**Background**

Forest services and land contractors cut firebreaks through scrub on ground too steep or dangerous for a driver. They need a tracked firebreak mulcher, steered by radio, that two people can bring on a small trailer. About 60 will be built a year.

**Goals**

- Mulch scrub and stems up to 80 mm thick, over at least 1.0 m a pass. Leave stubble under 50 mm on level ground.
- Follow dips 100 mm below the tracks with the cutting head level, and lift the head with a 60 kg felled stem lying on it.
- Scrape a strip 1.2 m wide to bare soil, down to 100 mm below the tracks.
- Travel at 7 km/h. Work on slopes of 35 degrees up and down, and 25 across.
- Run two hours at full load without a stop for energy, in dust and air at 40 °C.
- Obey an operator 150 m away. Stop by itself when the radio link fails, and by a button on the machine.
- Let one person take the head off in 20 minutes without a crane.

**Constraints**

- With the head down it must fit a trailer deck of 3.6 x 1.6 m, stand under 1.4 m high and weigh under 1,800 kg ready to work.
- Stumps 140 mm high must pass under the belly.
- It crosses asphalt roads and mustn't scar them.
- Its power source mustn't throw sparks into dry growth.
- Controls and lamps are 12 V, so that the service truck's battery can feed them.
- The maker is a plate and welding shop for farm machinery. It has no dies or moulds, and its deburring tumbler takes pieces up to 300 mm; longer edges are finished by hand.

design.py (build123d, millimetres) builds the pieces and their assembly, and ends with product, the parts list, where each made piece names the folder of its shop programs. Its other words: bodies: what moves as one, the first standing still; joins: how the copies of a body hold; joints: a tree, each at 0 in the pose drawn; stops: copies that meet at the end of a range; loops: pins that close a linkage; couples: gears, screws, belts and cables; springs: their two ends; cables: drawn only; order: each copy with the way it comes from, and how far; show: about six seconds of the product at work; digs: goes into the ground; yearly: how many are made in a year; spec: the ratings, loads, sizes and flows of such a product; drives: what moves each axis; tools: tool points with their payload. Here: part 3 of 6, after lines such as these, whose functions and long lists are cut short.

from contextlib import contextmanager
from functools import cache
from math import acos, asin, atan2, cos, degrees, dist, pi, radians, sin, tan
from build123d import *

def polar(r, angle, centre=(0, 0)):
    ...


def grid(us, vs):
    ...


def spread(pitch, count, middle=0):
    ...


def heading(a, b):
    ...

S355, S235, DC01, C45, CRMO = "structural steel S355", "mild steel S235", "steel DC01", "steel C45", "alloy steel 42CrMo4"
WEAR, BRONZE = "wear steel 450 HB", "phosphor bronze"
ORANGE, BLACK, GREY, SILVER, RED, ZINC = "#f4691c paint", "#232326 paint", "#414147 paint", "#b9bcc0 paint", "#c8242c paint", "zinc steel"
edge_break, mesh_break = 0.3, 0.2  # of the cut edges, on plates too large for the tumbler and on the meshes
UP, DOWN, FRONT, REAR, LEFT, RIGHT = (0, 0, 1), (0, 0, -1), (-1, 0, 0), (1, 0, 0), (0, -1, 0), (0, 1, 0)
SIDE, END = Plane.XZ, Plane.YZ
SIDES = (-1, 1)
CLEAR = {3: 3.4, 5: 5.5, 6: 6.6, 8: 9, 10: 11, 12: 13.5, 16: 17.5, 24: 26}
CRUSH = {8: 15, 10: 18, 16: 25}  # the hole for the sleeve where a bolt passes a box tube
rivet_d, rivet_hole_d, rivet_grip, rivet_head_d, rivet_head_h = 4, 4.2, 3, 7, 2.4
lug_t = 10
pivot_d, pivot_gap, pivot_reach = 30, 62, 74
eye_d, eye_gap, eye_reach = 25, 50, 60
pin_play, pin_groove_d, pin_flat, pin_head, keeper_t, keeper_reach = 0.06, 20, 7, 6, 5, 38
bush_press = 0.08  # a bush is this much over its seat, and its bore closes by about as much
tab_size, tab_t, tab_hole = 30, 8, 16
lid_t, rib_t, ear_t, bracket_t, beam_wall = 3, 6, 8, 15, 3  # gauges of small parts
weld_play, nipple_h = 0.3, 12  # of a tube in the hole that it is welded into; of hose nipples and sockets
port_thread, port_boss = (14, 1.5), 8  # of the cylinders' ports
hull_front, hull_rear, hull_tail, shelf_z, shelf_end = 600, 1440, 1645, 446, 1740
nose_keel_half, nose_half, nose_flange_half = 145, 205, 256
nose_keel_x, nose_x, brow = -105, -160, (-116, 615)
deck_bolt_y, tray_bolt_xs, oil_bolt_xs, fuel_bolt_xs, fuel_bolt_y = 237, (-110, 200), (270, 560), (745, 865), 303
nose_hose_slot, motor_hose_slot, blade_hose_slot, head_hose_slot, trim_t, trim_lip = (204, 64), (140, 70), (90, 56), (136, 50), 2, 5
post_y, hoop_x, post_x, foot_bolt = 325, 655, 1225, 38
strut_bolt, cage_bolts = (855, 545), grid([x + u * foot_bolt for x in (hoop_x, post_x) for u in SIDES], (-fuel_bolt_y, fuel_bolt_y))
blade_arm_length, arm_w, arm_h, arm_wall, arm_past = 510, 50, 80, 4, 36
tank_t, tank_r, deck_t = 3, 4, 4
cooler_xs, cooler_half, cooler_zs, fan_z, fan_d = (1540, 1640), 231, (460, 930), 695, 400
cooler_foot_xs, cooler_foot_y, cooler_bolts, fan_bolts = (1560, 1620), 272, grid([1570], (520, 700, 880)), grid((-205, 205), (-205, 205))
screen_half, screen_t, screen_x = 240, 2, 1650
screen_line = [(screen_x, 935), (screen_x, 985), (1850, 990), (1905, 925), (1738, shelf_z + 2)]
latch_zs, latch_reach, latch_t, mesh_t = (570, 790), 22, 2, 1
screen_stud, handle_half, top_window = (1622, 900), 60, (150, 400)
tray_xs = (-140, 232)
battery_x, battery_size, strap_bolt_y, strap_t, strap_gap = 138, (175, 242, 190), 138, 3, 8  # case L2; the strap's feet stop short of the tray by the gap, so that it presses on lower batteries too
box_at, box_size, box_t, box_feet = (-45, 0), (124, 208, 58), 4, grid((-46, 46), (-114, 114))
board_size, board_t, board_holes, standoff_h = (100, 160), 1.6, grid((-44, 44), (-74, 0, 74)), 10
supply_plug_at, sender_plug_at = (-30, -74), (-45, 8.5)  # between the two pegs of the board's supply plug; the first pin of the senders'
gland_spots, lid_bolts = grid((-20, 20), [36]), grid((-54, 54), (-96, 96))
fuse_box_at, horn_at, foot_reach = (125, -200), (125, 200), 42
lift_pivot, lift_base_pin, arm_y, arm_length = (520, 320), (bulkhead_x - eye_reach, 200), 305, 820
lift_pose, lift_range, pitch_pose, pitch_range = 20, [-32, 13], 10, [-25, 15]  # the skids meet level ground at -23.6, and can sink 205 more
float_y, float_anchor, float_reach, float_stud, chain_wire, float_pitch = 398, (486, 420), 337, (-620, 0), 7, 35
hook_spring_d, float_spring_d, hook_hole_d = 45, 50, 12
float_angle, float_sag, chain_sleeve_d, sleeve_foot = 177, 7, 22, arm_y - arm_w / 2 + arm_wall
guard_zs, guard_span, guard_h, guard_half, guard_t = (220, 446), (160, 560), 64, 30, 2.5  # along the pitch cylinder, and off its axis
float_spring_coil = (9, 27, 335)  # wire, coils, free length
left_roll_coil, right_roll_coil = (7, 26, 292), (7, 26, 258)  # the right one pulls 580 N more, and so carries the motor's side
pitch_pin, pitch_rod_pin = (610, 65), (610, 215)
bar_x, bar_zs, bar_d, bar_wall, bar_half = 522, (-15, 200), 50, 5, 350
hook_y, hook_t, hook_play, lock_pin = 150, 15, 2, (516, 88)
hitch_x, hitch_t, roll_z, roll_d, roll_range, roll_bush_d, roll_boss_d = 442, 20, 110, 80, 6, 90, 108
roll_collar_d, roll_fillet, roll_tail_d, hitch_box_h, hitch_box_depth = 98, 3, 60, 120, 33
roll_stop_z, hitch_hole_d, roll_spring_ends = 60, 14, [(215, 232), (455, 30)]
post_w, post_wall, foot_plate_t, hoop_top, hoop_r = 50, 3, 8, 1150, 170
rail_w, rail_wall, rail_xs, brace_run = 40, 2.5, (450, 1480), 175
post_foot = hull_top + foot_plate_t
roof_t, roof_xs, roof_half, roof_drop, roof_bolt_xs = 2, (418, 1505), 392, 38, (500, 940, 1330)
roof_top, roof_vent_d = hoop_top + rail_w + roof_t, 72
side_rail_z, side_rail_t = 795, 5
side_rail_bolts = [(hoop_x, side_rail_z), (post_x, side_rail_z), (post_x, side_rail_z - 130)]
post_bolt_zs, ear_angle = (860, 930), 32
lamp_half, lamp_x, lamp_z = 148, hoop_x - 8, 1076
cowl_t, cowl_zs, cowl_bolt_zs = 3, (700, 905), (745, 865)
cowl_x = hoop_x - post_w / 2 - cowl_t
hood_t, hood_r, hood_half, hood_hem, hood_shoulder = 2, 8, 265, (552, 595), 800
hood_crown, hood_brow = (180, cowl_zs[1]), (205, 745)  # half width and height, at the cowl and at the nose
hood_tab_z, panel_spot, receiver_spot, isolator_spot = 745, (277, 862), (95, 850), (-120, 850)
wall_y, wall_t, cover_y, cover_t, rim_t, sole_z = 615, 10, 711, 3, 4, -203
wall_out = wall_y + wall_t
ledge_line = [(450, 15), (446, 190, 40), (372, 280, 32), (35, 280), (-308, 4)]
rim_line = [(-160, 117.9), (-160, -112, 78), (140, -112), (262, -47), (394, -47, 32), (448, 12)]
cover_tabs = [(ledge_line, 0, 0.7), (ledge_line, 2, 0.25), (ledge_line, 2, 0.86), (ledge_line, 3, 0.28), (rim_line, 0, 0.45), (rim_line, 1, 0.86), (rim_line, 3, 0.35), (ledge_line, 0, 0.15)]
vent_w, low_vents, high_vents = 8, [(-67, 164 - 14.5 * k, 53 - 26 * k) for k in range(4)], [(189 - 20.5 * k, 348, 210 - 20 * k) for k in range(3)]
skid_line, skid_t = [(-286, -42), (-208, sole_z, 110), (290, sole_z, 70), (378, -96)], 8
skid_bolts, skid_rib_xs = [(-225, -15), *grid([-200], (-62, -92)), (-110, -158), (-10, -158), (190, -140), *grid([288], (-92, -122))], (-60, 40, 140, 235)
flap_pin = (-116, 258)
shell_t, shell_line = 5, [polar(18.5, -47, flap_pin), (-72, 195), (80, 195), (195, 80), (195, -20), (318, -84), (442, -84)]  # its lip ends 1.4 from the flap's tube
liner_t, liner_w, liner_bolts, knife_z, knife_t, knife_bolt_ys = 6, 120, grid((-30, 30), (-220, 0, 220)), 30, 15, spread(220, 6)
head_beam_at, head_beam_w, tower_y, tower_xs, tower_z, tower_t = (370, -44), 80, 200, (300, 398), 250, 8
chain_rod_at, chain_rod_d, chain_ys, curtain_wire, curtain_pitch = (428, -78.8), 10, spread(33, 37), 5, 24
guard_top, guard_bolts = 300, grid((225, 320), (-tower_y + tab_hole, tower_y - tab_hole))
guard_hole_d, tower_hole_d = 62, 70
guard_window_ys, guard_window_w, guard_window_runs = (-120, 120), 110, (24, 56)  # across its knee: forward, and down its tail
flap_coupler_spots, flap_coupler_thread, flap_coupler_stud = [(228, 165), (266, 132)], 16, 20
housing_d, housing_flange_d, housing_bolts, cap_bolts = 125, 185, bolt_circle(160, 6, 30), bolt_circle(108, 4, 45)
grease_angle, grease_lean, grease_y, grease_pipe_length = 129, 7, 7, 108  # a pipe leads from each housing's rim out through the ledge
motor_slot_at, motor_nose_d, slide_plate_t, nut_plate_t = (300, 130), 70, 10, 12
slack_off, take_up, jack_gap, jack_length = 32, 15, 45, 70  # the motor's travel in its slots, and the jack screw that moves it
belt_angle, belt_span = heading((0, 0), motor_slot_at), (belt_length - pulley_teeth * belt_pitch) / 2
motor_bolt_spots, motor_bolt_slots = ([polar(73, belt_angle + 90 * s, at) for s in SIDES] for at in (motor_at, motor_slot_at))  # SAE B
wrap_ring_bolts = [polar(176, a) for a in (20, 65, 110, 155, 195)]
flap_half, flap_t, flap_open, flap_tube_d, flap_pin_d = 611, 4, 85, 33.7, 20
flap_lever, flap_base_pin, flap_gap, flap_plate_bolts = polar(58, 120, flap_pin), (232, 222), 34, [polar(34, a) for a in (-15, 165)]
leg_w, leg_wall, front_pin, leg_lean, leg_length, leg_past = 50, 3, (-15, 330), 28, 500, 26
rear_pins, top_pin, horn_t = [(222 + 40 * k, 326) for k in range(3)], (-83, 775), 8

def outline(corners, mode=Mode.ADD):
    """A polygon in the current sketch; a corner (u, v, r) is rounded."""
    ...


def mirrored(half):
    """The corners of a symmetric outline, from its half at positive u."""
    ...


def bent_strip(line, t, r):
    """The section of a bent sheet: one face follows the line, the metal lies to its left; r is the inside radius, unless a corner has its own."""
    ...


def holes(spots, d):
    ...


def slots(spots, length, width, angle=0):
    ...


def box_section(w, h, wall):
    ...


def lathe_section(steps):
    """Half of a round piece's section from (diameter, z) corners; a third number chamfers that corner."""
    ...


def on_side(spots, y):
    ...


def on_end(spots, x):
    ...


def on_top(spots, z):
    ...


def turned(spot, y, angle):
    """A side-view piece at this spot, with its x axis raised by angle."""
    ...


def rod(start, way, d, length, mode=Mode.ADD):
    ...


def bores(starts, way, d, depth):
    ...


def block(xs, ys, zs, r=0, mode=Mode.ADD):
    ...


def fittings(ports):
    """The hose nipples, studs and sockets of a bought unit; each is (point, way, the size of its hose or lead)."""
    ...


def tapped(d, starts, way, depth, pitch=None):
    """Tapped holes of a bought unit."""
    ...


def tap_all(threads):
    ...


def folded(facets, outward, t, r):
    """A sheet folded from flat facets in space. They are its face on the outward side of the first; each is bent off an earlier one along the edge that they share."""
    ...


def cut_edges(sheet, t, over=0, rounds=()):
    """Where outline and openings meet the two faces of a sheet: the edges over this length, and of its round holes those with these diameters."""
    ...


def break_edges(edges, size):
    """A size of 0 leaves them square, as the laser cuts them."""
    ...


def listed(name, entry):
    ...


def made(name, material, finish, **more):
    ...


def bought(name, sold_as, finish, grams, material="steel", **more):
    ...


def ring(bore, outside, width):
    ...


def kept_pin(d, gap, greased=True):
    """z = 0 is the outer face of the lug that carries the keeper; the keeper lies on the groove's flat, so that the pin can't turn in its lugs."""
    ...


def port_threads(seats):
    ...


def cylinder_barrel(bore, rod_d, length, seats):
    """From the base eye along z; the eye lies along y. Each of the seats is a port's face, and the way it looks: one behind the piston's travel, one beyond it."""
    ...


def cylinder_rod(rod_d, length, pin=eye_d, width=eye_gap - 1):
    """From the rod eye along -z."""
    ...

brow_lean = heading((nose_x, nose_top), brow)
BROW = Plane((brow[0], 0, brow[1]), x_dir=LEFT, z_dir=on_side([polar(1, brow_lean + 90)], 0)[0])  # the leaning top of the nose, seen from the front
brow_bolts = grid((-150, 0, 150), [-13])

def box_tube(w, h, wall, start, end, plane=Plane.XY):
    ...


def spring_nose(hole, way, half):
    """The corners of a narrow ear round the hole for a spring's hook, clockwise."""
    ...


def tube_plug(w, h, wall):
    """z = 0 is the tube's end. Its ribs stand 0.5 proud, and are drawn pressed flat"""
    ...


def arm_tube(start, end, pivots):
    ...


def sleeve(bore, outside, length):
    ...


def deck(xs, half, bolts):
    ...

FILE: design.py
@made("Cooler post", S355, BLACK)
def make_cooler_post(edge=edge_break):
    """Symmetric about x = 0, so that it serves both sides."""
    middle, y = sum(cooler_xs) / 2, screen_half - lid_t
    with BuildPart() as part:
        with BuildSketch(END):
            bent_strip([(y, cooler_zs[1]), (y, shelf_z), (cooler_foot_y + 18, shelf_z)], lid_t, 5)
        extrude(amount=screen_x - middle - 2, both=True)
        bores([(s * (x - middle), y, z) for x, z in cooler_bolts for s in SIDES], RIGHT, CLEAR[8], 3)
        bores([(s * (screen_x - latch_reach - middle), y, z) for z in latch_zs for s in SIDES], RIGHT, CLEAR[5], 3)
        bores([(s * (screen_stud[0] - middle), y, screen_stud[1]) for s in SIDES], RIGHT, CLEAR[5], 3)
        bores([(x - middle, cooler_foot_y, shelf_z) for x in cooler_foot_xs], UP, CLEAR[8], 3)
        break_edges(cut_edges(part, lid_t), edge)
    return part.part


@made("Cooler spacer", S235, ZINC)
def make_cooler_spacer():
    with BuildPart() as part:
        with BuildSketch():
            RectangleRounded(30, 30, 4)
            holes([(0, 0)], CLEAR[8])
        extrude(amount=screen_half - lid_t - cooler_half)
    return part.part


screen_rake = heading(screen_line[4], screen_line[3])
SCREEN = Plane(on_side([screen_line[4]], 0)[0], x_dir=RIGHT, z_dir=on_side([polar(1, screen_rake - 90)], 0)[0])  # its raked back, seen from behind
SCREEN_TOP, SCREEN_BROW = (Plane(on_side([[(u + v) / 2 for u, v in zip(a, b)]], 0)[0], x_dir=RIGHT, z_dir=on_side([polar(1, heading(a, b) + 90)], 0)[0]) for a, b in (screen_line[1:3], screen_line[2:4]))
MESH = Plane.XY.offset(-mesh_t / 2)  # the middle of a mesh that lies behind its frame
handle_bolts = grid((-handle_half, handle_half), [0])
screen_windows = [[(1688, 955, 8), (1836, 959, 8), (1872, 918, 8), (1848, 850, 8), (1688, 722, 8)], [(1688, 698, 5), (1835, 815, 5), (1772, 633, 5), (1688, 680, 5)], [(1688, 658, 5), (1765, 614, 5), (1718, 478, 8), (1688, 478, 8)]]
screen_rivets = [*grid([1678], (490, 620, 740, 845, 945)), (1715, 968), (1825, 971), (1882, 922), (1842, 808), (1800, 690), (1758, 568)]


@made("Screen wrap", DC01, ORANGE)
def make_screen_wrap(edge=edge_break):
    length, half = dist(*screen_line[3:]), screen_half - screen_t
    with BuildPart() as part:
        with BuildSketch(SIDE):
            bent_strip(screen_line[::-1], screen_t, 3)
        extrude(amount=half, both=True)
        with BuildSketch(SCREEN) as openings:
            outline([(0, 75, 8), (half - 62, length - 40, 8), (62 - half, length - 40, 8)])
            for s in SIDES:
                outline([(s * 42, 35, 8), (s * (half - 25), 35, 8), (s * (half - 25), length - 40, 4)])
        extrude(amount=-screen_t, mode=Mode.SUBTRACT)
        with BuildSketch(SCREEN_TOP):
            RectangleRounded(*top_window[::-1], 8)
        extrude(amount=-screen_t, mode=Mode.SUBTRACT)
        bores([tuple(SCREEN_BROW.from_local_coords(p)) for p in handle_bolts], tuple(-SCREEN_BROW.z_dir), CLEAR[5], screen_t)
        break_edges(cut_edges(part, screen_t), edge)
    return part.part


@made("Screen side", DC01, ORANGE)
def make_screen_side(edge=edge_break):
    with BuildPart() as part:
        with BuildSketch(SIDE):
            outline([(screen_x, shelf_z), *[(*p, 5) for p in screen_line[1:4]], (screen_line[4][0], shelf_z)])
            for window in screen_windows:
                outline(window, Mode.SUBTRACT)
            holes(grid([screen_x + latch_reach], latch_zs), CLEAR[5])
            holes(screen_rivets, rivet_hole_d)
        extrude(amount=screen_t / 2, both=True)
        break_edges(cut_edges(part, screen_t), edge)
    return part.part


def perforate(middle, inside, us, vs, width, height, edge):
    """Staggered slots through a mesh that lies about this plane, where all four corners lie inside; both mouths of each are broken by edge."""
    spots = [(u + (us[1] - us[0]) / 2 * (k % 2), v) for k, v in enumerate(vs) for u in us]
    slot = Solid.make_box(width, height, mesh_t, Plane((-width / 2, -height / 2, -mesh_t / 2)))
    if edge:
        mouth = Solid.make_box(width + 2 * edge, height + 2 * edge, mesh_t, Plane((-width / 2 - edge, -height / 2 - edge, mesh_t / 2 - edge)))
        mouth = mouth.chamfer(edge, None, mouth.edges().group_by(Axis.Z)[0])
        slot = slot.fuse(mouth, mouth.rotate(Axis.X, 180))
    add([middle * Pos(u, v) * slot for u, v in spots if all(inside(u + a * width / 2, v + b * height / 2) for a, b in grid(SIDES, SIDES))], mode=Mode.SUBTRACT)


@made("Side mesh", DC01, SILVER)
def make_side_mesh(edge=mesh_break):
    corners = [(1668, 978), (1846, 982), (1897, 924), (1734, 460), (1668, 460)]
    with BuildPart() as part:
        with BuildSketch(SIDE.offset(-mesh_t / 2)):
            outline(corners)
            holes(screen_rivets, rivet_hole_d)
            holes(grid([screen_x + latch_reach], latch_zs), 20)  # round the weld nuts
        extrude(amount=mesh_t)
        break_edges(cut_edges(part, mesh_t), edge)
        perforate(SIDE, lambda u, v: u > 1686 and v < 962 and u < 1714 + (v - 466) * 0.345 and u + v < 2792, spread(32, 8, 1800), spread(11, 44, 718), 27, 3, edge)
    return part.part


@made("Rear mesh", DC01, SILVER)
def make_rear_mesh(edge=mesh_break):
    length = dist(*screen_line[3:])
    with BuildPart() as part:
        with BuildSketch():
            with Locations((0, length / 2)):
                Rectangle(2 * screen_half - 24, length - 40)
        extrude(amount=-mesh_t)
        break_edges(cut_edges(part, mesh_t), edge)
        perforate(MESH, lambda u, v: abs(u) < screen_half - 24, spread(70, 7, -35), spread(12, 36, length / 2), 64, 5, edge)
    return part.part


@made("Top mesh", DC01, SILVER)
def make_top_mesh(edge=mesh_break):
    with BuildPart() as part:
        with BuildSketch():
            Rectangle(top_window[1] + 24, top_window[0] + 24)
        extrude(amount=-mesh_t)
        break_edges(cut_edges(part, mesh_t), edge)
        perforate(MESH, lambda u, v: abs(u) < top_window[1] / 2 + 4, spread(66, 7, -33), spread(12, 12), 60, 5, edge)
    return part.part


@made("Screen hook", S235, ORANGE)
def make_screen_hook():  # drops over the head of a screw at the origin, and keeps the unlatched screen upright
    reach = screen_x - screen_stud[0]
    with BuildPart() as part:
        with BuildSketch(SIDE):
            outline([(-18, -10, 3), (reach + 30, -10, 4), (reach + 30, 18, 4), (-18, 18, 10)])
            slots([(0, -8)], 26, 9.2, 90)
        extrude(amount=lid_t / 2, both=True)
    return part.part


handle_threads = tapped(5, on_top(handle_bolts, 0), UP, 10)


@bought("Screen handle", "bow handle 120, M5", "black plastic", 45, "PA6", threads=handle_threads)
def make_screen_handle():
    with BuildPart() as part:
        with BuildSketch(SIDE):
            bent_strip([(-handle_half + 6, 0), (-handle_half + 6, 28), (handle_half - 6, 28), (handle_half - 6, 0)], 12, 10)
        extrude(amount=8, both=True)
        tap_all(handle_threads)
    return part.part


@bought("Screen latch", "toggle latch 90 x 26 with keeper", ZINC, 70)
def make_screen_latch():  # lever, hook and keeper are drawn shut, as one piece
    with BuildPart() as part:
        block((-latch_reach - 10, latch_reach + 10), (-12, 12), (0, latch_t))
        block((-13, 13), (-10, 10), (0, 13), 2)
        block((-8, 8), (-30, 14), (9, 13), 1)
        bores([(-latch_reach, 0, 0), (latch_reach, 0, 0)], UP, CLEAR[5], latch_t)
    return part.part


# ======================================================================== Battery and controls
tray_cable_holes, tray_hole_d = [(20, -168), (20, 168)], 52
tray_screws = [(box_at[0] + u, box_at[1] + v) for u, v in box_feet] + [(x + s * foot_reach, y) for x, y in (fuse_box_at, horn_at) for s in SIDES]
strap_bolts = grid([battery_x], (-strap_bolt_y, strap_bolt_y))


@made("Front tray", S235, BLACK)
def make_front_tray(edge=edge_break):
    with BuildPart() as part:
        with BuildSketch():
            deck(tray_xs, nose_flange_half, grid(tray_bolt_xs, (-deck_bolt_y, deck_bolt_y)))
            holes(strap_bolts, CLEAR[8])
            holes(tray_screws, CLEAR[5])
            holes(tray_cable_holes, tray_hole_d)
        extrude(amount=deck_t)
        break_edges(cut_edges(part, deck_t), edge)
    return part.part


@bought("Tray grommet", "edge grommet strip for 4 mm plate, 165 long", "black rubber", 9, "rubber EPDM")
def make_tray_grommet():
    bore, lip = tray_hole_d - 2 * trim_t, tray_hole_d + 2 * trim_lip
    with BuildPart() as part:
        revolve(lathe_section([(bore, -trim_t), (lip, -trim_t), (lip, 0), (tray_hole_d, 0), (tray_hole_d, deck_t), (lip, deck_t), (lip, deck_t + trim_t), (bore, deck_t + trim_t)]), Axis.Z)
    return part.part


@bought("Battery", "lead-acid starter battery 12 V 60 Ah, case L2", "black plastic", 15000, "PP")
def make_battery():
    x, y, z = battery_size
    with BuildPart() as part:
        block((-x / 2, x / 2), (-y / 2, y / 2), (0, z), 3)
        for s in SIDES:
            block((-x / 2, -x / 2 + 50), (s * (y / 2 - 50), s * y / 2), (z - 22, z), mode=Mode.SUBTRACT)
            rod((-x / 2 + 26, s * (y / 2 - 26), z - 22), UP, 18, 19)
    return part.part


@made("Battery strap", S355, ZINC)
def make_battery_strap(edge=edge_break):
    x, y, z, w = battery_size[0] / 2 + 0.3, battery_size[1] / 2 + 0.3, battery_size[2], 20
    cross = on_top(mirrored([(w, -y), (w, -w), (x, -w), (x, w), (w, w), (w, y)]), z)
    legs = [on_side([(-w, strap_gap), (w, strap_gap), (w, z), (-w, z)], s * y) for s in SIDES]
    feet = [on_top([(-w, s * y), (w, s * y), (w, s * (strap_bolt_y + 14)), (-w, s * (strap_bolt_y + 14))], strap_gap) for s in SIDES]
    ears = [on_end([(-w, z - 35), (w, z - 35), (w, z), (-w, z)], s * x) for s in SIDES]
    with BuildPart() as part:
        add(folded([cross, *legs, *feet, *ears], DOWN, strap_t, strap_t))
        bores(on_top(grid([0], (-strap_bolt_y, strap_bolt_y)), strap_gap), UP, CLEAR[8], strap_t)
        break_edges(cut_edges(part, strap_t), edge)
    return part.part


BOX = "die-cast aluminium enclosure IP67 208 x 124 x 62 with gasket"
box_threads = tapped(3, on_top(board_holes, box_t + standoff_h), DOWN, 9) + tapped(5, on_top(lid_bolts, box_size[2]), DOWN, 12) + [t for s in SIDES for t in tapped(16, on_side(gland_spots, s * box_size[1] / 2), (0, -s, 0), box_t, 1.5)]


@bought("Control box", BOX, "aluminium", 620, "aluminium", threads=box_threads)
def make_control_box():
    x, y, z = box_size[0] / 2, box_size[1] / 2, box_size[2]
    with BuildPart() as part:
        block((-x, x), (-y, y), (0, z))
        block((-x, x), (-y - 20, y + 20), (0, box_t))
        block((box_t - x, x - box_t), (box_t - y, y - box_t), (box_t, z), mode=Mode.SUBTRACT)
        for u, v in lid_bolts:
            rod((u, v, 0), UP, 13, z)
        for u, v in board_holes:
            rod((u, v, 0), UP, 7, box_t + standoff_h)
        bores(on_top(box_feet, 0), UP, CLEAR[5], box_t)
        tap_all(box_threads)
    return part.part


@bought("Control box lid", "lid of the " + BOX, "aluminium", 270, "aluminium")
def make_control_box_lid():
    with BuildPart() as part:
        with BuildSketch():
            RectangleRounded(*box_size[:2], 4)
            holes(lid_bolts, CLEAR[5])
        extrude(amount=box_t)
    return part.part


@made("Controller board", "FR4", "green")
def make_controller_board():
    with BuildPart() as part:
        with BuildSketch():
            Rectangle(*board_size)
            holes(board_holes, 3.2)
            holes(grid(spread(16.1, 2, supply_plug_at[0]), [supply_plug_at[1]]), 3)
        extrude(amount=board_t)
    return part.part


@listed("Cable gland", {"bought": "GLAND M16"})
def make_cable_gland():
    with BuildPart() as part:
        revolve(lathe_section([(10.5, -8), (16, -8), (16, 0), (15.2, 0), (15.2, 6), (21.2, 6), (21.2, 25, 3), (10.5, 25)]), Axis.Z)
        with BuildSketch():
            RegularPolygon(9.5, 6, major_radius=False)
            holes([(0, 0)], 10.5)
        extrude(amount=3.5)
    return part.part


def footed():
    block((-foot_reach - 10, foot_reach + 10), (-10, 10), (0, 3))
    bores([(-foot_reach, 0, 0), (foot_reach, 0, 0)], UP, CLEAR[5], 3)

fuse_box_ports = {"supply": ((33, 0, 40), REAR, 8), "controller": ((-33, 0, 40), FRONT, 10), "lamp": ((0, 0, 58), UP, 6), "horn": ((-20, 0, 58), UP, 6),
                  "earth": ((20, 0, 58), UP, 8), "engine": ((33, -19, 40), REAR, 8)}
horn_ports = {"plug": ((0, 0, 87), UP, 6)}


@bought("Fuse box", "sealed fuse and relay box 12 V, 6 blade fuses, 4 relays and an earth bar", "black plastic", 260, "PA6")
def make_fuse_box():
    with BuildPart() as part:
        footed()
        block((-33, 33), (-30, 30), (0, 58), 3)
        fittings(fuse_box_ports)
    return part.part


@bought("Horn", "disc horn 12 V 3 A", "black plastic", 220)
def make_horn():
    with BuildPart() as part:
        footed()
        block((-12, 12), (-10, 10), (0, 30))
        rod((0, -14, 52), RIGHT, 70, 28)
        fittings(horn_ports)
    return part.part


# ======================================================================== Lift arms
def on_arm(spot):
    """Where a point of the lift arms lies on the machine."""
    return polar(dist((0, 0), spot), heading((0, 0), spot) - lift_pose, lift_pivot)


@made("Lift arm", S355, BLACK)
def make_lift_arm():
    with BuildPart() as part:
        add(arm_tube(-arm_length - arm_past, arm_past, [0, -arm_length]))
        bores([(float_stud[0], -arm_w, float_stud[1])], RIGHT, CLEAR[12], arm_w)
        bores([(float_stud[0], 0, float_stud[1])], RIGHT, chain_sleeve_d, arm_w)  # the sleeve bears on the far wall
    return part.part


@made("Arm tie", S355, BLACK)
def make_arm_tie():
    return ring(bar_d - 2 * bar_wall, bar_d, 2 * arm_y - arm_w)


@made("Arm lug", S355, BLACK)
def make_arm_lug():
    """The pin is at the origin; the foot, along x, lies on the arm's side."""
    with BuildPart() as part:
        with BuildSketch(SIDE):
            Circle(28)
            outline([(0, -28), (92, -36, 8), (92, 36, 8), (0, 28)])
            holes([(0, 0)], eye_d)
            holes([(keeper_reach, 0)], 8)
        extrude(amount=lug_t / 2, both=True)
    return part.part


LIFT_CYLINDER, PITCH_CYLINDER = (f"hydraulic cylinder {size}, 160 bar, with bushed eyes" for size in ("63/35 x 88", "40/22 x 104 between stop tubes"))
lift_seats = [((0, -36.5 - port_boss, z), LEFT) for z in (75, 225)]
pitch_seats = [((25 + port_boss, 0, z), REAR) for z in (70, 415)]


@bought("Lift cylinder barrel", LIFT_CYLINDER, BLACK, 4800, threads=port_threads(lift_seats))
def make_lift_cylinder_barrel():
    return cylinder_barrel(63, 35, 270, lift_seats)


@bought("Lift cylinder rod", LIFT_CYLINDER, "chrome", 2600)
def make_lift_cylinder_rod():
    return cylinder_rod(35, 285)


guard_threads = tapped(8, [(guard_h, 0, z) for z in guard_zs], FRONT, 12)


@bought("Pitch cylinder barrel", PITCH_CYLINDER, BLACK, 3300, threads=guard_threads + port_threads(pitch_seats))
def make_pitch_cylinder_barrel():
    with BuildPart() as part:
        add(cylinder_barrel(40, 22, 480, pitch_seats))
        for z in guard_zs:
            rod((guard_h, 0, z), FRONT, 16, guard_h - 20)
        tap_all(guard_threads)
    return part.part


@bought("Pitch cylinder rod", PITCH_CYLINDER, "chrome", 1700)
def make_pitch_cylinder_rod():
    return cylinder_rod(22, 520, pivot_d, pivot_gap - 1)


@made("Cylinder guard", S235, GREY)
def make_cylinder_guard(edge=edge_break):  # covers the rod side's burst valve and its hose too
    with BuildPart() as part:
        with BuildSketch(Plane.XY.offset(guard_span[0])):
            bent_strip([(14, guard_half + 3), (guard_h, guard_half), (guard_h, -guard_half), (14, -guard_half - 3)], guard_t, 4)
        extrude(amount=guard_span[1] - guard_span[0])
        bores([(guard_h, 0, z) for z in guard_zs], REAR, CLEAR[8], 3)
        break_edges(cut_edges(part, guard_t), edge)
    return part.part


def chain(path, wire, pitch, width):
    """Links from point to point of a path in the side view, every other one on edge."""
    with BuildPart() as link:
        with BuildSketch():
            SlotOverall(pitch + 2 * wire, width + 2 * wire)
            SlotOverall(pitch, width, mode=Mode.SUBTRACT)
        extrude(amount=wire / 2, both=True)
        chamfer(link.edges().filter_by(Plane.XY), 0.28 * wire)
    with BuildPart() as part:
        for k, (a, b) in enumerate(zip(path, path[1:])):
            add(turned(((a[0] + b[0]) / 2, (a[1] + b[1]) / 2), 0, heading(a, b)) * Rot(90 * (k % 2 == 0), 0, 0) * link.part)
    return part.part


def float_links():
    """Where the chain's links meet, from the stud on the arm, sagging to the spring's hook."""
    stud = on_arm(float_stud)
    ways = spread(float_sag, 7, heading(stud, polar(float_reach, float_angle, float_anchor)))
    path = [polar(-6.6, ways[0], stud)]
    for way in ways:
        path.append(polar(float_pitch + 0.6, way, path[-1]))
    return path


float_hooks = [polar(0.9, float_angle, float_anchor), polar(4.8, heading(*float_links()[:-3:-1]), float_links()[-1])]


@bought("Float chain", "round steel chain 7 x 35, seven links, zinc plated", ZINC, 210)
def make_float_chain():
    return chain(float_links(), chain_wire, float_pitch, 13)


@made("Float spring", "spring steel", ZINC)
def make_float_spring():
    return ring(float_spring_d - 2 * float_spring_coil[0], float_spring_d, round(dist(*float_hooks)))


@made("Chain sleeve", S355, ZINC)
def make_chain_sleeve():
    return sleeve(12.5, chain_sleeve_d - 0.3, float_y - sleeve_foot - chain_wire / 2)


# ======================================================================== Coupler and hitch
@made("Coupler cheek", S355, BLACK)
def make_coupler_cheek(edge=edge_break):
    (x, low), (_, high) = pitch_pin, pitch_rod_pin
    with BuildPart() as part:
        with BuildSketch(SIDE):
            outline([(bar_x - 38, bar_zs[0] - 38, 30), (bar_x + 34, bar_zs[0] - 38, 30), (x + 36, low - 16, 36), (x + 36, high + 36, 34), (bar_x - 38, high + 26, 34)])
            holes(grid([bar_x], bar_zs), bar_d + weld_play)
            holes([pitch_pin, pitch_rod_pin], pivot_d)
            holes([(x, low + keeper_reach), (x, high - keeper_reach)], 8)
            slots([(bar_x + 6, 92)], 100, 40, 90)
        extrude(amount=lug_t / 2, both=True)
        break_edges(cut_edges(part, lug_t), edge)
    return part.part


@made("Coupler bar", S355, BLACK)
def make_coupler_bar():
    return ring(bar_d - 2 * bar_wall, bar_d, 2 * bar_half)


@bought("Bar plug", "ribbed plug for round tube 50", "black plastic", 9, "LDPE")
def make_bar_plug():  # its ribs stand 0.5 proud, and are drawn pressed flat
    bore = bar_d - 2 * bar_wall
    with BuildPart() as part:
        revolve(lathe_section([(0, 0), (bore - 5, 0), (bore - 5, -12), (bore, -12, 1), (bore, 0), (bar_d, 0), (bar_d, 3, 1.5), (0, 3)]), Axis.Z)
    return part.part


@made("Lock plate", S355, BLACK)
def make_lock_plate():
    with BuildPart() as part:
        with BuildSketch(SIDE):
            with Locations((bar_x, sum(bar_zs) / 2)):
                SlotOverall(bar_zs[1] - bar_zs[0] + 76, 76, rotation=90)
            holes(grid([bar_x], bar_zs), bar_d + weld_play)
            holes([lock_pin], eye_d + 0.4)
            holes([polar(keeper_reach, 90, lock_pin)], 8)
        extrude(amount=lug_t / 2, both=True)
    return part.part


@made("Hitch hook", S355, BLACK)
def make_hitch_hook(edge=edge_break):
    """Drops over the upper bar, and lies against the lower one."""
    x, (low, high), r = hitch_x + hitch_t, bar_zs, bar_d / 2 + 0.3
    with BuildPart() as part:
        with BuildSketch(SIDE):
            outline([(x, low - 25), (bar_x - r, low - 25, 8), (bar_x - r, low + 45, 12), (bar_x + 26, low + 72, 12), (bar_x + 26, high - 85, 12), (bar_x - r, high - 68, 12), (bar_x - r, high + bar_d / 2, r),
                     (bar_x + r, high + bar_d / 2, r), (bar_x + r, high - 16, 4), (bar_x + 52, high - 22, 8), (bar_x + 52, high + 60, 40), (x, high + 60)])
            holes([lock_pin], eye_d + 0.4)
        extrude(amount=hook_t / 2, both=True)
        break_edges(cut_edges(part, hook_t), edge)
    return part.part


lock_gap = hook_t + hook_play - lug_t


@made("Lock pin", CRMO, ZINC)
def make_lock_pin():
    return kept_pin(eye_d, lock_gap, greased=False)


@made("Hitch plate", S355, BLACK)
def make_hitch_plate(edge=edge_break):  # its wings meet the tower's ribs at the ends of the roll
    (y, z), axis = roll_spring_ends[0], (0, roll_z)
    root, tip = (polar(dist(axis, p), heading(axis, p) + roll_range, axis) for p in grid((hook_y + 17, tower_y + 10), [roll_stop_z]))
    with BuildPart() as part:
        with BuildSketch(END):
            outline(mirrored([(root[0], bar_zs[0] - 32, 12), (*root, 8), (*tip, 3), (tip[0], tip[1] + 35, 10), (hook_y + 22, tip[1] + 65, 20), (hook_y + 22, z - 20, 20), *spring_nose((y, z), heading(*roll_spring_ends), 11)[::-1], (hook_y + 22, z + 30, 20)]))
            holes([(0, roll_z)], roll_d + 0.4)
            holes([(-y, z), (y, z)], hitch_hole_d)
            slots([(0, roll_z + s * 108) for s in SIDES], 200, 44)
        extrude(amount=hitch_t)
        break_edges(cut_edges(part, hitch_t), edge)
    return part.part


roll_length, roll_washer_t = 130, 10  # the boss in the head, and the washer at its end


hitch_box_half = hook_y - hook_t / 2


@made("Hitch rib", S355, BLACK)
def make_hitch_rib():  # two of them and the back close a box, which leads the stub's moment into the hooks
    with BuildPart() as part:
        with BuildSketch():
            Rectangle(hitch_box_depth - ear_t, 2 * hitch_box_half)
        extrude(amount=ear_t / 2, both=True)
    return part.part


@made("Hitch back", S355, BLACK)
def make_hitch_back():
    with BuildPart() as part:
        with BuildSketch(END):
            Rectangle(2 * hitch_box_half, hitch_box_h)
            holes([(0, 0)], roll_tail_d + 0.4)
        extrude(amount=-ear_t)
    return part.part


@made("Roll stub", S355, "steel")
def make_roll_stub():
    """z = 0 is the hitch plate's front face; a skid's corner at the full pull, 9.5 kN m, gives 190 MPa."""
    collar, end, tail, journal = 16, 16 + roll_length + 10.3, -hitch_t - hitch_box_depth, roll_d - 0.08
    with BuildPart() as part:
        revolve(lathe_section([(0, tail), (roll_tail_d, tail, 1), (roll_tail_d, -hitch_t - 6), (roll_d, -hitch_t - 6, 1), (roll_d, 0), (roll_collar_d, 0), (roll_collar_d, collar, 0.5), (journal, collar), (journal, end, 1.5), (0, end)]), Axis.Z)
        fillet([edge for edge in part.edges().filter_by(GeomType.CIRCLE).filter_by_position(Axis.Z, collar, collar) if edge.radius < roll_d / 2], roll_fillet)
        bores([(0, 0, end)], DOWN, 16, 32)
        bores([(0, 0, end)], DOWN, 14, 40)
    return part.part


@made("Roll washer", S355, ZINC)
def make_roll_washer():
    with BuildPart() as part:
        with BuildSketch():
            Circle(roll_collar_d / 2 + 1)
            holes([(0, 0)], CLEAR[16])
        extrude(amount=roll_washer_t)
    return part.part


def roll_hooks(s):
    seats = [polar(by, heading(*roll_spring_ends[::-1]), hole) for by, hole in zip((3, 1.4), roll_spring_ends)]  # where the hooks lie in their holes
    return [(x, s * y, z) for x, (y, z) in zip((hitch_x + hitch_t / 2, head_beam_at[0] + (head_beam_w + ear_t) / 2), seats)]


@made("Left roll spring", "spring steel", BLACK)
def make_left_roll_spring():
    return ring(hook_spring_d - 2 * left_roll_coil[0], hook_spring_d, round(dist(*roll_hooks(-1))))


@made("Right roll spring", "spring steel", BLACK)
def make_right_roll_spring():
    return ring(hook_spring_d - 2 * right_roll_coil[0], hook_spring_d, round(dist(*roll_hooks(1))))


# ======================================================================== Cage and canopy
@made("Hoop", S235, BLACK)
def make_hoop():
    crown = hoop_top - post_w / 2
    with BuildPart() as part:
        with BuildLine(END):
            FilletPolyline((-post_y, post_foot), (-post_y, crown), (post_y, crown), (post_y, post_foot), radius=hoop_r)
        with BuildSketch(Plane((0, -post_y, post_foot))):
            box_section(post_w, post_w, post_wall)
        sweep()
        bores(on_end(grid((-post_y, post_y), cowl_bolt_zs), -post_w / 2), REAR, CRUSH[10], post_w)
        bores([(0, -post_y - post_w / 2, side_rail_z)], RIGHT, CRUSH[10], 2 * post_y + post_w)
    return part.part


@made("Hoop ear", S235, BLACK)
def make_hoop_ear():
    """A lashing eye on the hoop's bend, whose centre is the origin."""
    r = hoop_r + post_w / 2 + 0.05
    with BuildPart() as part:
        with BuildSketch(END):
            outline([polar(r - 10, ear_angle - 15), (*polar(r + 48, ear_angle - 5), 14), (*polar(r + 44, ear_angle + 5), 14), polar(r - 10, ear_angle + 19)])
            holes([(0, 0)], 2 * r)
            holes([polar(r + 22, ear_angle)], 18)
        extrude(amount=ear_t / 2, both=True)
    return part.part


@made("Rear post", S235, BLACK)
def make_rear_post():
    with BuildPart() as part:
        add(box_tube(post_w, post_w, post_wall, post_foot, hoop_top))
        bores(on_side([(0, z) for _, z in side_rail_bolts[1:]], -post_w / 2), RIGHT, CRUSH[10], post_w)
        bores(on_end(grid([0], post_bolt_zs), -post_w / 2), REAR, CRUSH[10], post_w)
    return part.part


@made("Post sleeve", S235, BLACK)
def make_post_sleeve():
    return sleeve(CLEAR[10], CRUSH[10] - weld_play, post_w)


@made("Rail sleeve", S235, BLACK)
def make_rail_sleeve():
    outside = CRUSH[8] - weld_play
    with BuildPart() as part:
        revolve(lathe_section([(CLEAR[8], 0), (outside, 0, 0.8), (outside, rail_w, 0.8), (CLEAR[8], rail_w)]), Axis.Z)
    return part.part


@made("Post foot", S355, BLACK)
def make_post_foot():
    with BuildPart() as part:
        with BuildSketch():
            RectangleRounded(2 * foot_bolt + 24, 66, 6)
            holes(grid((-foot_bolt, foot_bolt), [fuel_bolt_y - post_y + 9]), CLEAR[10])
            holes([(0, 9)], 10)  # drain
        extrude(amount=foot_plate_t / 2, both=True)
    return part.part


@made("Roof rail", S235, BLACK)
def make_roof_rail():
    with BuildPart() as part:
        add(box_tube(rail_w, rail_w, rail_wall, *rail_xs, END))
        bores(on_top(grid(roof_bolt_xs, [0]), -rail_w / 2), UP, CRUSH[8], rail_w)
    return part.part


@bought("Rail plug", "ribbed plug for box tube 40 x 40", "black plastic", 8, "LDPE")
def make_rail_plug():
    return tube_plug(rail_w, rail_w, rail_wall)


@made("Roof tie", S235, BLACK)
def make_roof_tie():
    return box_tube(rail_w, rail_w, rail_wall, rail_w / 2 - post_y, post_y - rail_w / 2, SIDE)


brace_half = brace_run / 2 / cos(radians(45))


@made("Roof brace", S235, BLACK)
def make_roof_brace():
    with BuildPart() as part:
        add(box_tube(rail_w, rail_w, rail_wall, -brace_half - rail_w, brace_half + rail_w, END))
        for s in SIDES:
            split(bisect_by=Plane((s * brace_half, 0, 0), z_dir=(s, 0, 1)), keep=Keep.BOTTOM)
    return part.part


@made("Canopy", DC01, "#6d7178 paint")
def make_canopy(edge=edge_break):
    (x0, x1), y, drop, gap = roof_xs, roof_half, roof_drop, 2.2
    top = on_top([(x0, -y), (x1, -y), (x1, y), (x0, y)], 0)
    sides = [[(x0 + gap, s * y, 0), (x1 - gap, s * y, 0), (x1 + drop - gap, s * (y + drop), -drop), (x0 - drop + gap, s * (y + drop), -drop)] for s in SIDES]
    ends = [[(x, gap - y, 0), (x, y - gap, 0), (x + s * drop, y + drop - gap, -drop), (x + s * drop, gap - y - drop, -drop)] for x, s in zip(roof_xs, SIDES)]
    with BuildPart() as part:
        add(folded([top, *sides, *ends], UP, roof_t, 3))
        bores(on_top(grid(spread(100, 7, sum(roof_xs) / 2), spread(100, 5)), 0), DOWN, roof_vent_d, roof_t)
        break_edges(cut_edges(part, roof_t, over=drop, rounds=[roof_vent_d]), edge)
        bores(on_top(grid(roof_bolt_xs, (-post_y, post_y)), 0), DOWN, CLEAR[8], roof_t)
    return part.part


@made("Side rail", S355, GREY)
def make_side_rail(edge=edge_break):
    low, high, (x, z) = side_rail_z - 35, side_rail_z + 35, strut_bolt
    with BuildPart() as part:
        with BuildSketch(SIDE):
            outline([(hoop_x - 22, low, 8), (x - 35, low, 10), (x - 35, z - 22, 10), (x + 35, z - 22, 10), (x + 35, low, 10), (post_x - 24, low, 10), (post_x - 24, post_foot + 12, 5), (post_x + 88, post_foot + 12, 5),
                     (post_x + 88, high + 10, 10), (post_x + 40, high + 95, 5), (post_x + 22, high + 95, 5), (post_x + 22, high, 10), (hoop_x - 22, high, 8)])
            holes(side_rail_bolts, CLEAR[10])
            holes([strut_bolt], CLEAR[8])
        extrude(amount=side_rail_t / 2, both=True)
        break_edges(cut_edges(part, side_rail_t), edge)
    return part.part


lamp_ports = {"plug": ((25, -110, 0), REAR, 6)}
lamp_threads = [t for s in SIDES for t in tapped(8, [(0, s * lamp_half, 0)], (0, -s, 0), 14)]


@bought("Lamp bar", "LED lamp bar 12 V 36 W, 296 mm, M8 at each end", "#d8d2c8 plastic", 620, "aluminium", threads=lamp_threads)
def make_lamp_bar():
    with BuildPart() as part:
        block((-25, 25), (-lamp_half, lamp_half), (-22, 22), 3)
        bores(on_end(grid(spread(23, 12), (-9.5, 9.5)), -25), REAR, 16, 5)
        fittings(lamp_ports)
        tap_all(lamp_threads)
    return part.part


@made("Lamp lug", S235, BLACK)
def make_lamp_lug():
    drop = hoop_top - post_w - lamp_z
    with BuildPart() as part:
        with BuildSketch(SIDE):
            outline(mirrored([(11, drop), (11, -14, 8)]))
            holes([(0, 0)], CLEAR[8])
        extrude(amount=rib_t / 2, both=True)
    return part.part


# ======================================================================== Cowl and hood
hood_screw = (cowl_x - tab_hole, hood_tab_z)
receiver_threads = tapped(5, on_end([(-45, 0), (45, 0)], 0), REAR, 9)
isolator_threads = tapped(5, on_end([(-26, 0), (26, 0)], 0), REAR, 9)
display_threads = tapped(5, on_end([(0, -24), (0, 24)], 0), FRONT, 9)
receiver_ports = {name: ((24, y, -45), DOWN, 8) for name, y in zip(("display", "controller", "stop"), spread(36, 3))}
isolator_ports = {name: ((26, y, -30), DOWN, d) for (name, d), y in zip((("battery", 12), ("fuses", 8), ("starter", 12)), spread(22, 3))}
display_ports = {"plug": ((0, 0, 0), REAR, 8)}


@made("Cowl", S235, ORANGE)
def make_cowl(edge=edge_break):
    y, (low, high) = post_y + 18, cowl_zs
    with BuildPart() as part:
        with BuildSketch(END):
            outline(mirrored([(y, low, 10), (y, high + 2, 10)]))
            holes(grid((-post_y, post_y), cowl_bolt_zs), CLEAR[10])
            holes([(spot[0] + u, spot[1] + v) for spot, u, v in ((receiver_spot, 45, 0), (isolator_spot, 26, 0)) for u in (-u, u)], CLEAR[5])
            holes([(-panel_spot[0], panel_spot[1] + v) for v in (-24, 24)], CLEAR[5])
            holes([(-panel_spot[0], panel_spot[1])], 16)
            holes([panel_spot], 22.3)
        extrude(amount=cowl_t)
        break_edges(cut_edges(part, cowl_t), edge)
    return part.part


def nose_at(z):
    """The x of the hood's nose at this height."""
    return brow[0] + (z - brow[1]) / tan(radians(brow_lean))


def hood_corners():
    """The right half of the hood's rim at the cowl and at the nose, from the crown down."""
    rear = [Vector(cowl_x - 1, *corner) for corner in (hood_crown, (hood_half, hood_shoulder), (hood_half, hood_hem[0]))]
    crown = Vector(nose_at(hood_brow[1]), *hood_brow)
    chamfer_plane = Plane(crown, z_dir=(rear[0] - crown).cross(rear[1] - crown))
    shoulder = chamfer_plane.intersect(Axis((brow[0], hood_half, brow[1]), BROW.y_dir))
    return rear, [crown, Vector(shoulder), Vector(nose_at(hood_hem[1]), hood_half, hood_hem[1])]


@made("Hood", DC01, ORANGE)
def make_hood(edge=edge_break):
    rear, nose = hood_corners()
    side = lambda p, s: (p.X, s * p.Y, p.Z)
    top = [side(rear[0], -1), side(rear[0], 1), side(nose[0], 1), side(nose[0], -1)]
    with BuildPart() as part:
        add(folded([top, *([side(p, s) for p in (rear[k], nose[k], nose[k + 1], rear[k + 1])] for k in (0, 1) for s in SIDES)], UP, hood_t, hood_r))
        bores(on_side([hood_screw], -hood_half), RIGHT, CLEAR[8], 2 * hood_half)
        break_edges(cut_edges(part, hood_t, over=2 * hood_half), edge)  # the two hems; its ends meet the cowl and the grille frame
    return part.part


def grille_outline(inset):
    corners = [(-p.X, p.Y) for p in map(BROW.to_local_coords, hood_corners()[1])][::-1]
    return [(u - inset * f, v + inset * g, 4) for (u, v), (f, g) in zip(corners, ((1, 1), (1, -0.35), (0.5, -1)))]


grille_band, grille_rivets = 20, [*grid((-180, 0, 180), [127]), *grid((-253, 253), [40]), *grid((-225, -75, 75, 225), [13])]


@made("Grille frame", DC01, ORANGE)
def make_grille_frame(edge=edge_break):
    window = grille_outline(grille_band)
    with BuildPart() as part:
        with BuildSketch():
            outline(mirrored(grille_outline(0)))
            outline(mirrored([(window[0][0], grille_band + 1, 4), *window[1:]]), Mode.SUBTRACT)
            holes(grille_rivets, rivet_hole_d)
            holes(brow_bolts, CLEAR[6])
        extrude(amount=hood_t)
        break_edges(cut_edges(part, hood_t), edge)
    return part.part


@made("Grille mesh", DC01, "#77797e paint")
def make_grille_mesh(edge=mesh_break):
    rim = grille_outline(5)
    with BuildPart() as part:
        with BuildSketch():
            outline(mirrored([(rim[0][0], 2), *rim[1:]]))
            holes(grille_rivets, rivet_hole_d)
        extrude(amount=-mesh_t)
        break_edges(cut_edges(part, mesh_t), edge)
        perforate(MESH, lambda u, v: abs(u) < min(rim[0][0] - 12, rim[2][0] - 10 + (rim[2][1] - v) * 0.7), spread(40, 14, -20), spread(10, 10, 70), 35, 4, edge)
    return part.part


@bought("Display", "status display 12 V with CAN, IP65, 58 x 70, with M5 inserts", "#3a3f46 plastic", 140, "PC", threads=display_threads)
def make_display():
    with BuildPart() as part:
        block((-22, 0), (-29, 29), (-35, 35), 2)
        block((-22, -20), (-22, 22), (-27, 27), mode=Mode.SUBTRACT)
        fittings(display_ports)
        tap_all(display_threads)
    return part.part


@bought("Stop button", "emergency stop button 22 mm, two break contacts, IP67", "#c8242c plastic", 60, "PA6", threads=[{"male": True, "d": 22, "pitch": 1, "from": [0, 0, 0], "to": [0, 0, -14]}])
def make_stop_button():
    with BuildPart() as part:
        revolve(lathe_section([(0, -44), (21, -44), (21, -14), (22, -14), (22, 0), (30, 0), (30, 10), (20, 10), (20, 16), (40, 16), (40, 28, 5), (0, 28)]), Axis.Z)
    return part.part


@bought("Button nut", "ring nut M22 x 1 of the stop button", "black plastic", 3, "PA6", threads=[{"male": False, "d": 22, "pitch": 1, "from": [0, 0, 0], "to": [0, 0, 6]}])
def make_button_nut():
    return ring(22, 29, 6)


@bought("Receiver", "2.4 GHz safety radio receiver 12 V with CAN, two stop contacts and antenna, range 200 m, with M5 inserts", "black plastic", 450, "PA6", threads=receiver_threads)
def make_receiver():
    with BuildPart() as part:
        block((0, 48), (-62, 62), (-45, 68), 4)
        rod((26, 40, 60), UP, 9, 95)
        fittings(receiver_ports)
        tap_all(receiver_threads)
    return part.part


@bought("Isolator", "battery isolator switch 12 V 200 A with a 50 A fused tap and M5 inserts", "#c8242c plastic", 180, "PA6", threads=isolator_threads)
def make_isolator():
    with BuildPart() as part:
        block((0, 52), (-35, 35), (-30, 45), 3)
        rod((26, 0, 40), UP, 26, 28)
        block((20, 32), (-26, 26), (66, 84), 3)
        fittings(isolator_ports)
        tap_all(isolator_threads)
    return part.part


# ======================================================================== Head
@made("Left wall", S355, ORANGE)
def make_left_wall(edge=edge_break):
    return head_wall(False, edge)


@made("Right wall", S355, ORANGE)
def make_right_wall(edge=edge_break):
    return head_wall(True, edge)


def head_wall(motor, edge):
    sole = sole_z + skid_t
    with BuildPart() as part:
        with BuildSketch(SIDE):
            outline([(-362, 112, 60), (-298, 228, 160), (-66, 316, 40), (-38, 356, 24), (12, 356, 24), (52, 286, 25), (172, 286, 25), (200, 350, 20), (330, 350, 24), (386, 272, 30), (448, 192, 40), (452, 12, 40), (452, -100, 15),
                     (376, -86, 10), (285, sole + 1, 72), (-202, sole + 1, 112)])
            holes([(0, 0)], housing_d + 0.1)
            holes([polar(dist((0, 0), p), heading((0, 0), p) + grease_angle) for p in housing_bolts], 10)
            holes(skid_bolts, 10)
            holes(wrap_ring_bolts, 8)
            holes([front_pin, *rear_pins], CLEAR[16])
            holes([flap_pin], flap_pin_d + 0.4)
            holes([(flap_pin[0] + u, flap_pin[1] + v) for u, v in flap_plate_bolts], 8)
            holes([flap_stop], 10)
            holes([chain_rod_at], CLEAR[10])
            if motor:
                for spots, width in (([motor_slot_at], motor_nose_d + 1), (motor_bolt_slots, CLEAR[12])):
                    slots([polar((take_up - slack_off) / 2, belt_angle, spot) for spot in spots], width + slack_off + take_up, width, belt_angle)
        extrude(amount=wall_t / 2, both=True)
        break_edges(cut_edges(part, wall_t), edge)
    return part.part


shell_slope = heading(*shell_line[2:4])
LINER = Plane(on_side([((shell_line[2][0] + shell_line[3][0]) / 2, (shell_line[2][1] + shell_line[3][1]) / 2)], 0)[0], x_dir=on_side([polar(1, shell_slope)], 0)[0], z_dir=on_side([polar(1, shell_slope + 90)], 0)[0])
liner_ys = (-wall_y / 2, wall_y / 2)
liner_spots = [tuple(LINER.from_local_coords((u, y + v))) for y in liner_ys for u, v in liner_bolts]


@made("Shell", S355, ORANGE)
def make_shell(edge=edge_break):
    lip = shell_line[-1]
    with BuildPart() as part:
        with BuildSketch(SIDE):
            bent_strip(shell_line[::-1], shell_t, 10)
        extrude(amount=wall_y, both=True)
        bores(liner_spots, tuple(-LINER.z_dir), CLEAR[6], shell_t)
        with BuildSketch(END.offset(shell_line[3][0])):
            with Locations(*grid(knife_bolt_ys, [knife_z])):
                SlotOverall(26, CLEAR[12], rotation=90)
        extrude(amount=-shell_t, mode=Mode.SUBTRACT)
        with BuildSketch(Plane.XY.offset(lip[1])):
            with Locations(*grid([lip[0]], chain_ys)):
                Rectangle(58, 8)  # a comb for the chains
        extrude(amount=-shell_t, mode=Mode.SUBTRACT)
        with BuildSketch(Plane(on_side([shell_line[0]], 0)[0], x_dir=RIGHT, z_dir=on_side([polar(1, heading(*shell_line[:2]) + 90)], 0)[0])):
            with Locations(*[(s * (flap_gap + ear_t) / 2, 0) for s in SIDES]):
                Rectangle(ear_t + 4, 18)  # for the flap's levers
        extrude(amount=-shell_t, mode=Mode.SUBTRACT)
        break_edges(cut_edges(part, shell_t), edge)
    return part.part


@made("Wear liner", WEAR, "steel")
def make_wear_liner(edge=edge_break):
    with BuildPart() as part:
        with BuildSketch():
            Rectangle(liner_w, wall_y - 30)
            holes(liner_bolts, 6)
        extrude(amount=-liner_t)
        break_edges(cut_edges(part, liner_t), edge)
    return part.part


@made("Counter-knife", WEAR, "steel")
def make_counter_knife():  # its edges stay square, to shear against the teeth
    with BuildPart() as part:
        with BuildSketch(END):
            Rectangle(2 * wall_y - 34, 50)
            holes(grid(knife_bolt_ys, [0]), 12)
        extrude(amount=-knife_t)
    return part.part


@made("Head beam", S355, ORANGE)
def make_head_beam():
    return box_tube(head_beam_w, head_beam_w, beam_wall, -wall_y, wall_y, SIDE)


beam_top = head_beam_at[1] + head_beam_w / 2


@made("Tower rib", S355, ORANGE)
def make_tower_rib(edge=edge_break):  # its heel stops the roll, and its edge backs the hitch's wing when a corner of the head strikes
    x, stop_x = head_beam_at[0] - head_beam_w / 2, hitch_x + hitch_t
    with BuildPart() as part:
        with BuildSketch(SIDE):
            outline([(60, shell_line[2][1]), *shell_line[2:4], (shell_line[3][0], 0), (x, -60), (x, beam_top), (stop_x - 20, beam_top, 5), (stop_x, roll_stop_z - 30, 5), (stop_x, roll_stop_z), (hitch_x - 1, roll_stop_z), (hitch_x - 1, 145, 5), (tower_xs[1] + 12, 175, 10),
                     (tower_xs[1] + 12, tower_z, 10), (345, guard_top, 10), (130, guard_top, 10)])
            holes(flap_coupler_spots, flap_coupler_thread + 0.5)
        extrude(amount=rib_t / 2, both=True)
        break_edges(cut_edges(part, rib_t), edge)
    return part.part


def tower_plate(zs, edge=0):
    with BuildPart() as part:
        with BuildSketch(END):
            outline(mirrored(grid([tower_y], zs)))
            holes([(0, roll_z)], roll_boss_d + 0.4)
            holes([(-135, roll_z), (135, roll_z)], tower_hole_d)
        extrude(amount=tower_t)
        break_edges(cut_edges(part, tower_t, rounds=[tower_hole_d]), edge)
    return part.part


@made("Tower front", S355, ORANGE)
def make_tower_front(edge=edge_break):
    return tower_plate((15, 205), edge=edge)


@made("Tower back", S355, ORANGE)
def make_tower_back(edge=edge_break):
    return tower_plate((beam_top, tower_z - 10), edge=edge)


roll_face = hitch_x - 16 - 5  # of the boss


@made("Roll boss", S355, ORANGE)
def make_roll_boss():
    with BuildPart() as part:
        revolve(lathe_section([(roll_bush_d, 0, 1), (roll_boss_d, 0, 1), (roll_boss_d, roll_length, 1), (roll_bush_d, roll_length, 1)]), Axis.Z)
        bores([(0, -roll_boss_d / 2, roll_length / 2)], RIGHT, 6, roll_boss_d / 2)  # grease nipple
    return part.part


@made("Roll bush", BRONZE, "bronze")
def make_roll_bush():
    bore, outside = roll_d + bush_press, roll_bush_d + bush_press
    with BuildPart() as part:
        revolve(lathe_section([(bore, -40, 0.5), (outside, -40, 1), (outside, 0), (roll_collar_d, 0), (roll_collar_d, 5, 0.5), (bore, 5, roll_fillet)]), Axis.Z)
    return part.part


def ledge(s, edge=0):
    """The roof of a side chamber, which runs on forward as a tapering rib."""
    (x0, z0), (x1, z1), width = rim_line[0], ledge_line[-1], cover_y - wall_out
    slope = Plane((x1, 0, z1), x_dir=on_side([polar(1, heading(ledge_line[-1], ledge_line[-2]))], 0)[0], z_dir=on_side([polar(1, heading(ledge_line[-1], ledge_line[-2]) + 90)], 0)[0])
    with BuildPart() as part:
        with BuildSketch(SIDE):
            bent_strip(ledge_line, rim_t, 8)
        extrude(amount=-s * width)
        with BuildSketch(slope):
            outline([(0, s * 12), (dist((x0, z0), (x1, z1)) - 8, s * width), (0, s * width)])
        extrude(amount=-rim_t, mode=Mode.SUBTRACT)
        with BuildSketch(slope):
            with Locations((-slope.origin.dot(slope.x_dir), s * (grease_y + 13))):
                Circle(6)  # for the grease pipe
        extrude(amount=-rim_t, mode=Mode.SUBTRACT)
        break_edges(cut_edges(part, rim_t), edge)
    return part.part


@made("Left ledge", S355, ORANGE)
def make_left_ledge(edge=edge_break):
    return ledge(-1, edge=edge)


@made("Right ledge", S355, ORANGE)
def make_right_ledge(edge=edge_break):
    return ledge(1, edge=edge)


@made("Chamber rim", S355, ORANGE)
def make_chamber_rim(edge=edge_break):
    with BuildPart() as part:
        with BuildSketch(SIDE):
            bent_strip(rim_line, rim_t, 8)
        extrude(amount=(cover_y - wall_out) / 2, both=True)
        break_edges(part.faces().filter_by(Axis.Y).edges(), edge)  # its ends stay square, for their welds to the ledge
    return part.part


@made("Nose gusset", S355, ORANGE)
def make_nose_gusset():
    with BuildPart() as part:
        with BuildSketch():
            outline([(0, 0), (140, 0), (140, 6), (0, 42)])
        extrude(amount=rim_t / 2, both=True)
    return part.part


def tab_spots():
    """Each cover tab's foot on the inside of the chamber, and the way it points."""
    found = []
    for line, k, f in cover_tabs:
        a, b = line[k], line[k + 1]
        found.append((polar(rim_t, heading(a, b) + 90, (a[0] + f * (b[0] - a[0]), a[1] + f * (b[1] - a[1]))), heading(a, b) + 90))
    return found


cover_screws = [polar(tab_hole, angle, foot) for foot, angle in tab_spots()]

@made("Drive cover", S235, ORANGE)
def make_drive_cover(edge=edge_break):
    with BuildPart() as part:
        with BuildSketch(SIDE):
            outline([(*ledge_line[0], 20), (*ledge_line[1][:2], 44), (*ledge_line[2][:2], 36), (*ledge_line[3], 12), (rim_line[0][0], rim_line[0][1] + 5, 12), (*rim_line[1][:2], 82), (*rim_line[2], 12), (*rim_line[3], 8), (*rim_line[4][:2], 36)])
            for start, end, z in low_vents + high_vents:
                slots([((start + end) / 2, z)], end - start, vent_w)
            holes(cover_screws, CLEAR[8])
        extrude(amount=cover_t / 2, both=True)
        break_edges(cut_edges(part, cover_t), edge)
    return part.part


@made("Frame lug", S355, ORANGE)
def make_frame_lug(edge=edge_break):
    """Stands on the ledge, outside the push frame's legs; it is welded with a leg and a 0.3 shim as its spacer."""
    knee, slope = ledge_line[3], heading(ledge_line[3], ledge_line[4])
    toe = polar(120, slope, knee)
    with BuildPart() as part:
        with BuildSketch(SIDE):
            outline([toe, (*knee, 12), (350, knee[1]), (326, 350, 24), (200, 350, 20), (172, 292, 10), (52, 292, 10), (12, 356, 24), (-40, 356, 24)])
            holes([front_pin, *rear_pins], CLEAR[16])
        extrude(amount=horn_t / 2, both=True)
        break_edges(cut_edges(part, horn_t), edge)
    return part.part


@made("Top guard", S235, ORANGE)
def make_top_guard(edge=edge_break):
    half, knee = lambda x: 350 - (x - 100) * 0.17, 350
    top = on_top([(100, -half(100)), (knee, -half(knee)), (knee, half(knee)), (100, half(100))], guard_top + lid_t)
    tail = [(knee, -half(knee), guard_top + lid_t), (knee, half(knee), guard_top + lid_t), (420, half(420), 252), (420, -half(420), 252)]
    with BuildPart() as part:
        add(folded([top, tail], UP, lid_t, 5))
        bores(on_top(grid([272], spread(155, 4)), guard_top), UP, guard_hole_d, 3)
        bores(on_top(guard_bolts, guard_top), UP, CLEAR[8], 3)
        for way, run in zip((180, heading(tail[0][::2], tail[2][::2])), guard_window_runs):
            with BuildSketch(Plane(turned(polar(run / 2, way, tail[0][::2]), 0, way))):
                with Locations(*grid([0], guard_window_ys)):
                    Rectangle(run, guard_window_w)
            extrude(amount=2 * lid_t, both=True, mode=Mode.SUBTRACT)
        break_edges(cut_edges(part, lid_t, over=2, rounds=[guard_hole_d]), edge)
    return part.part
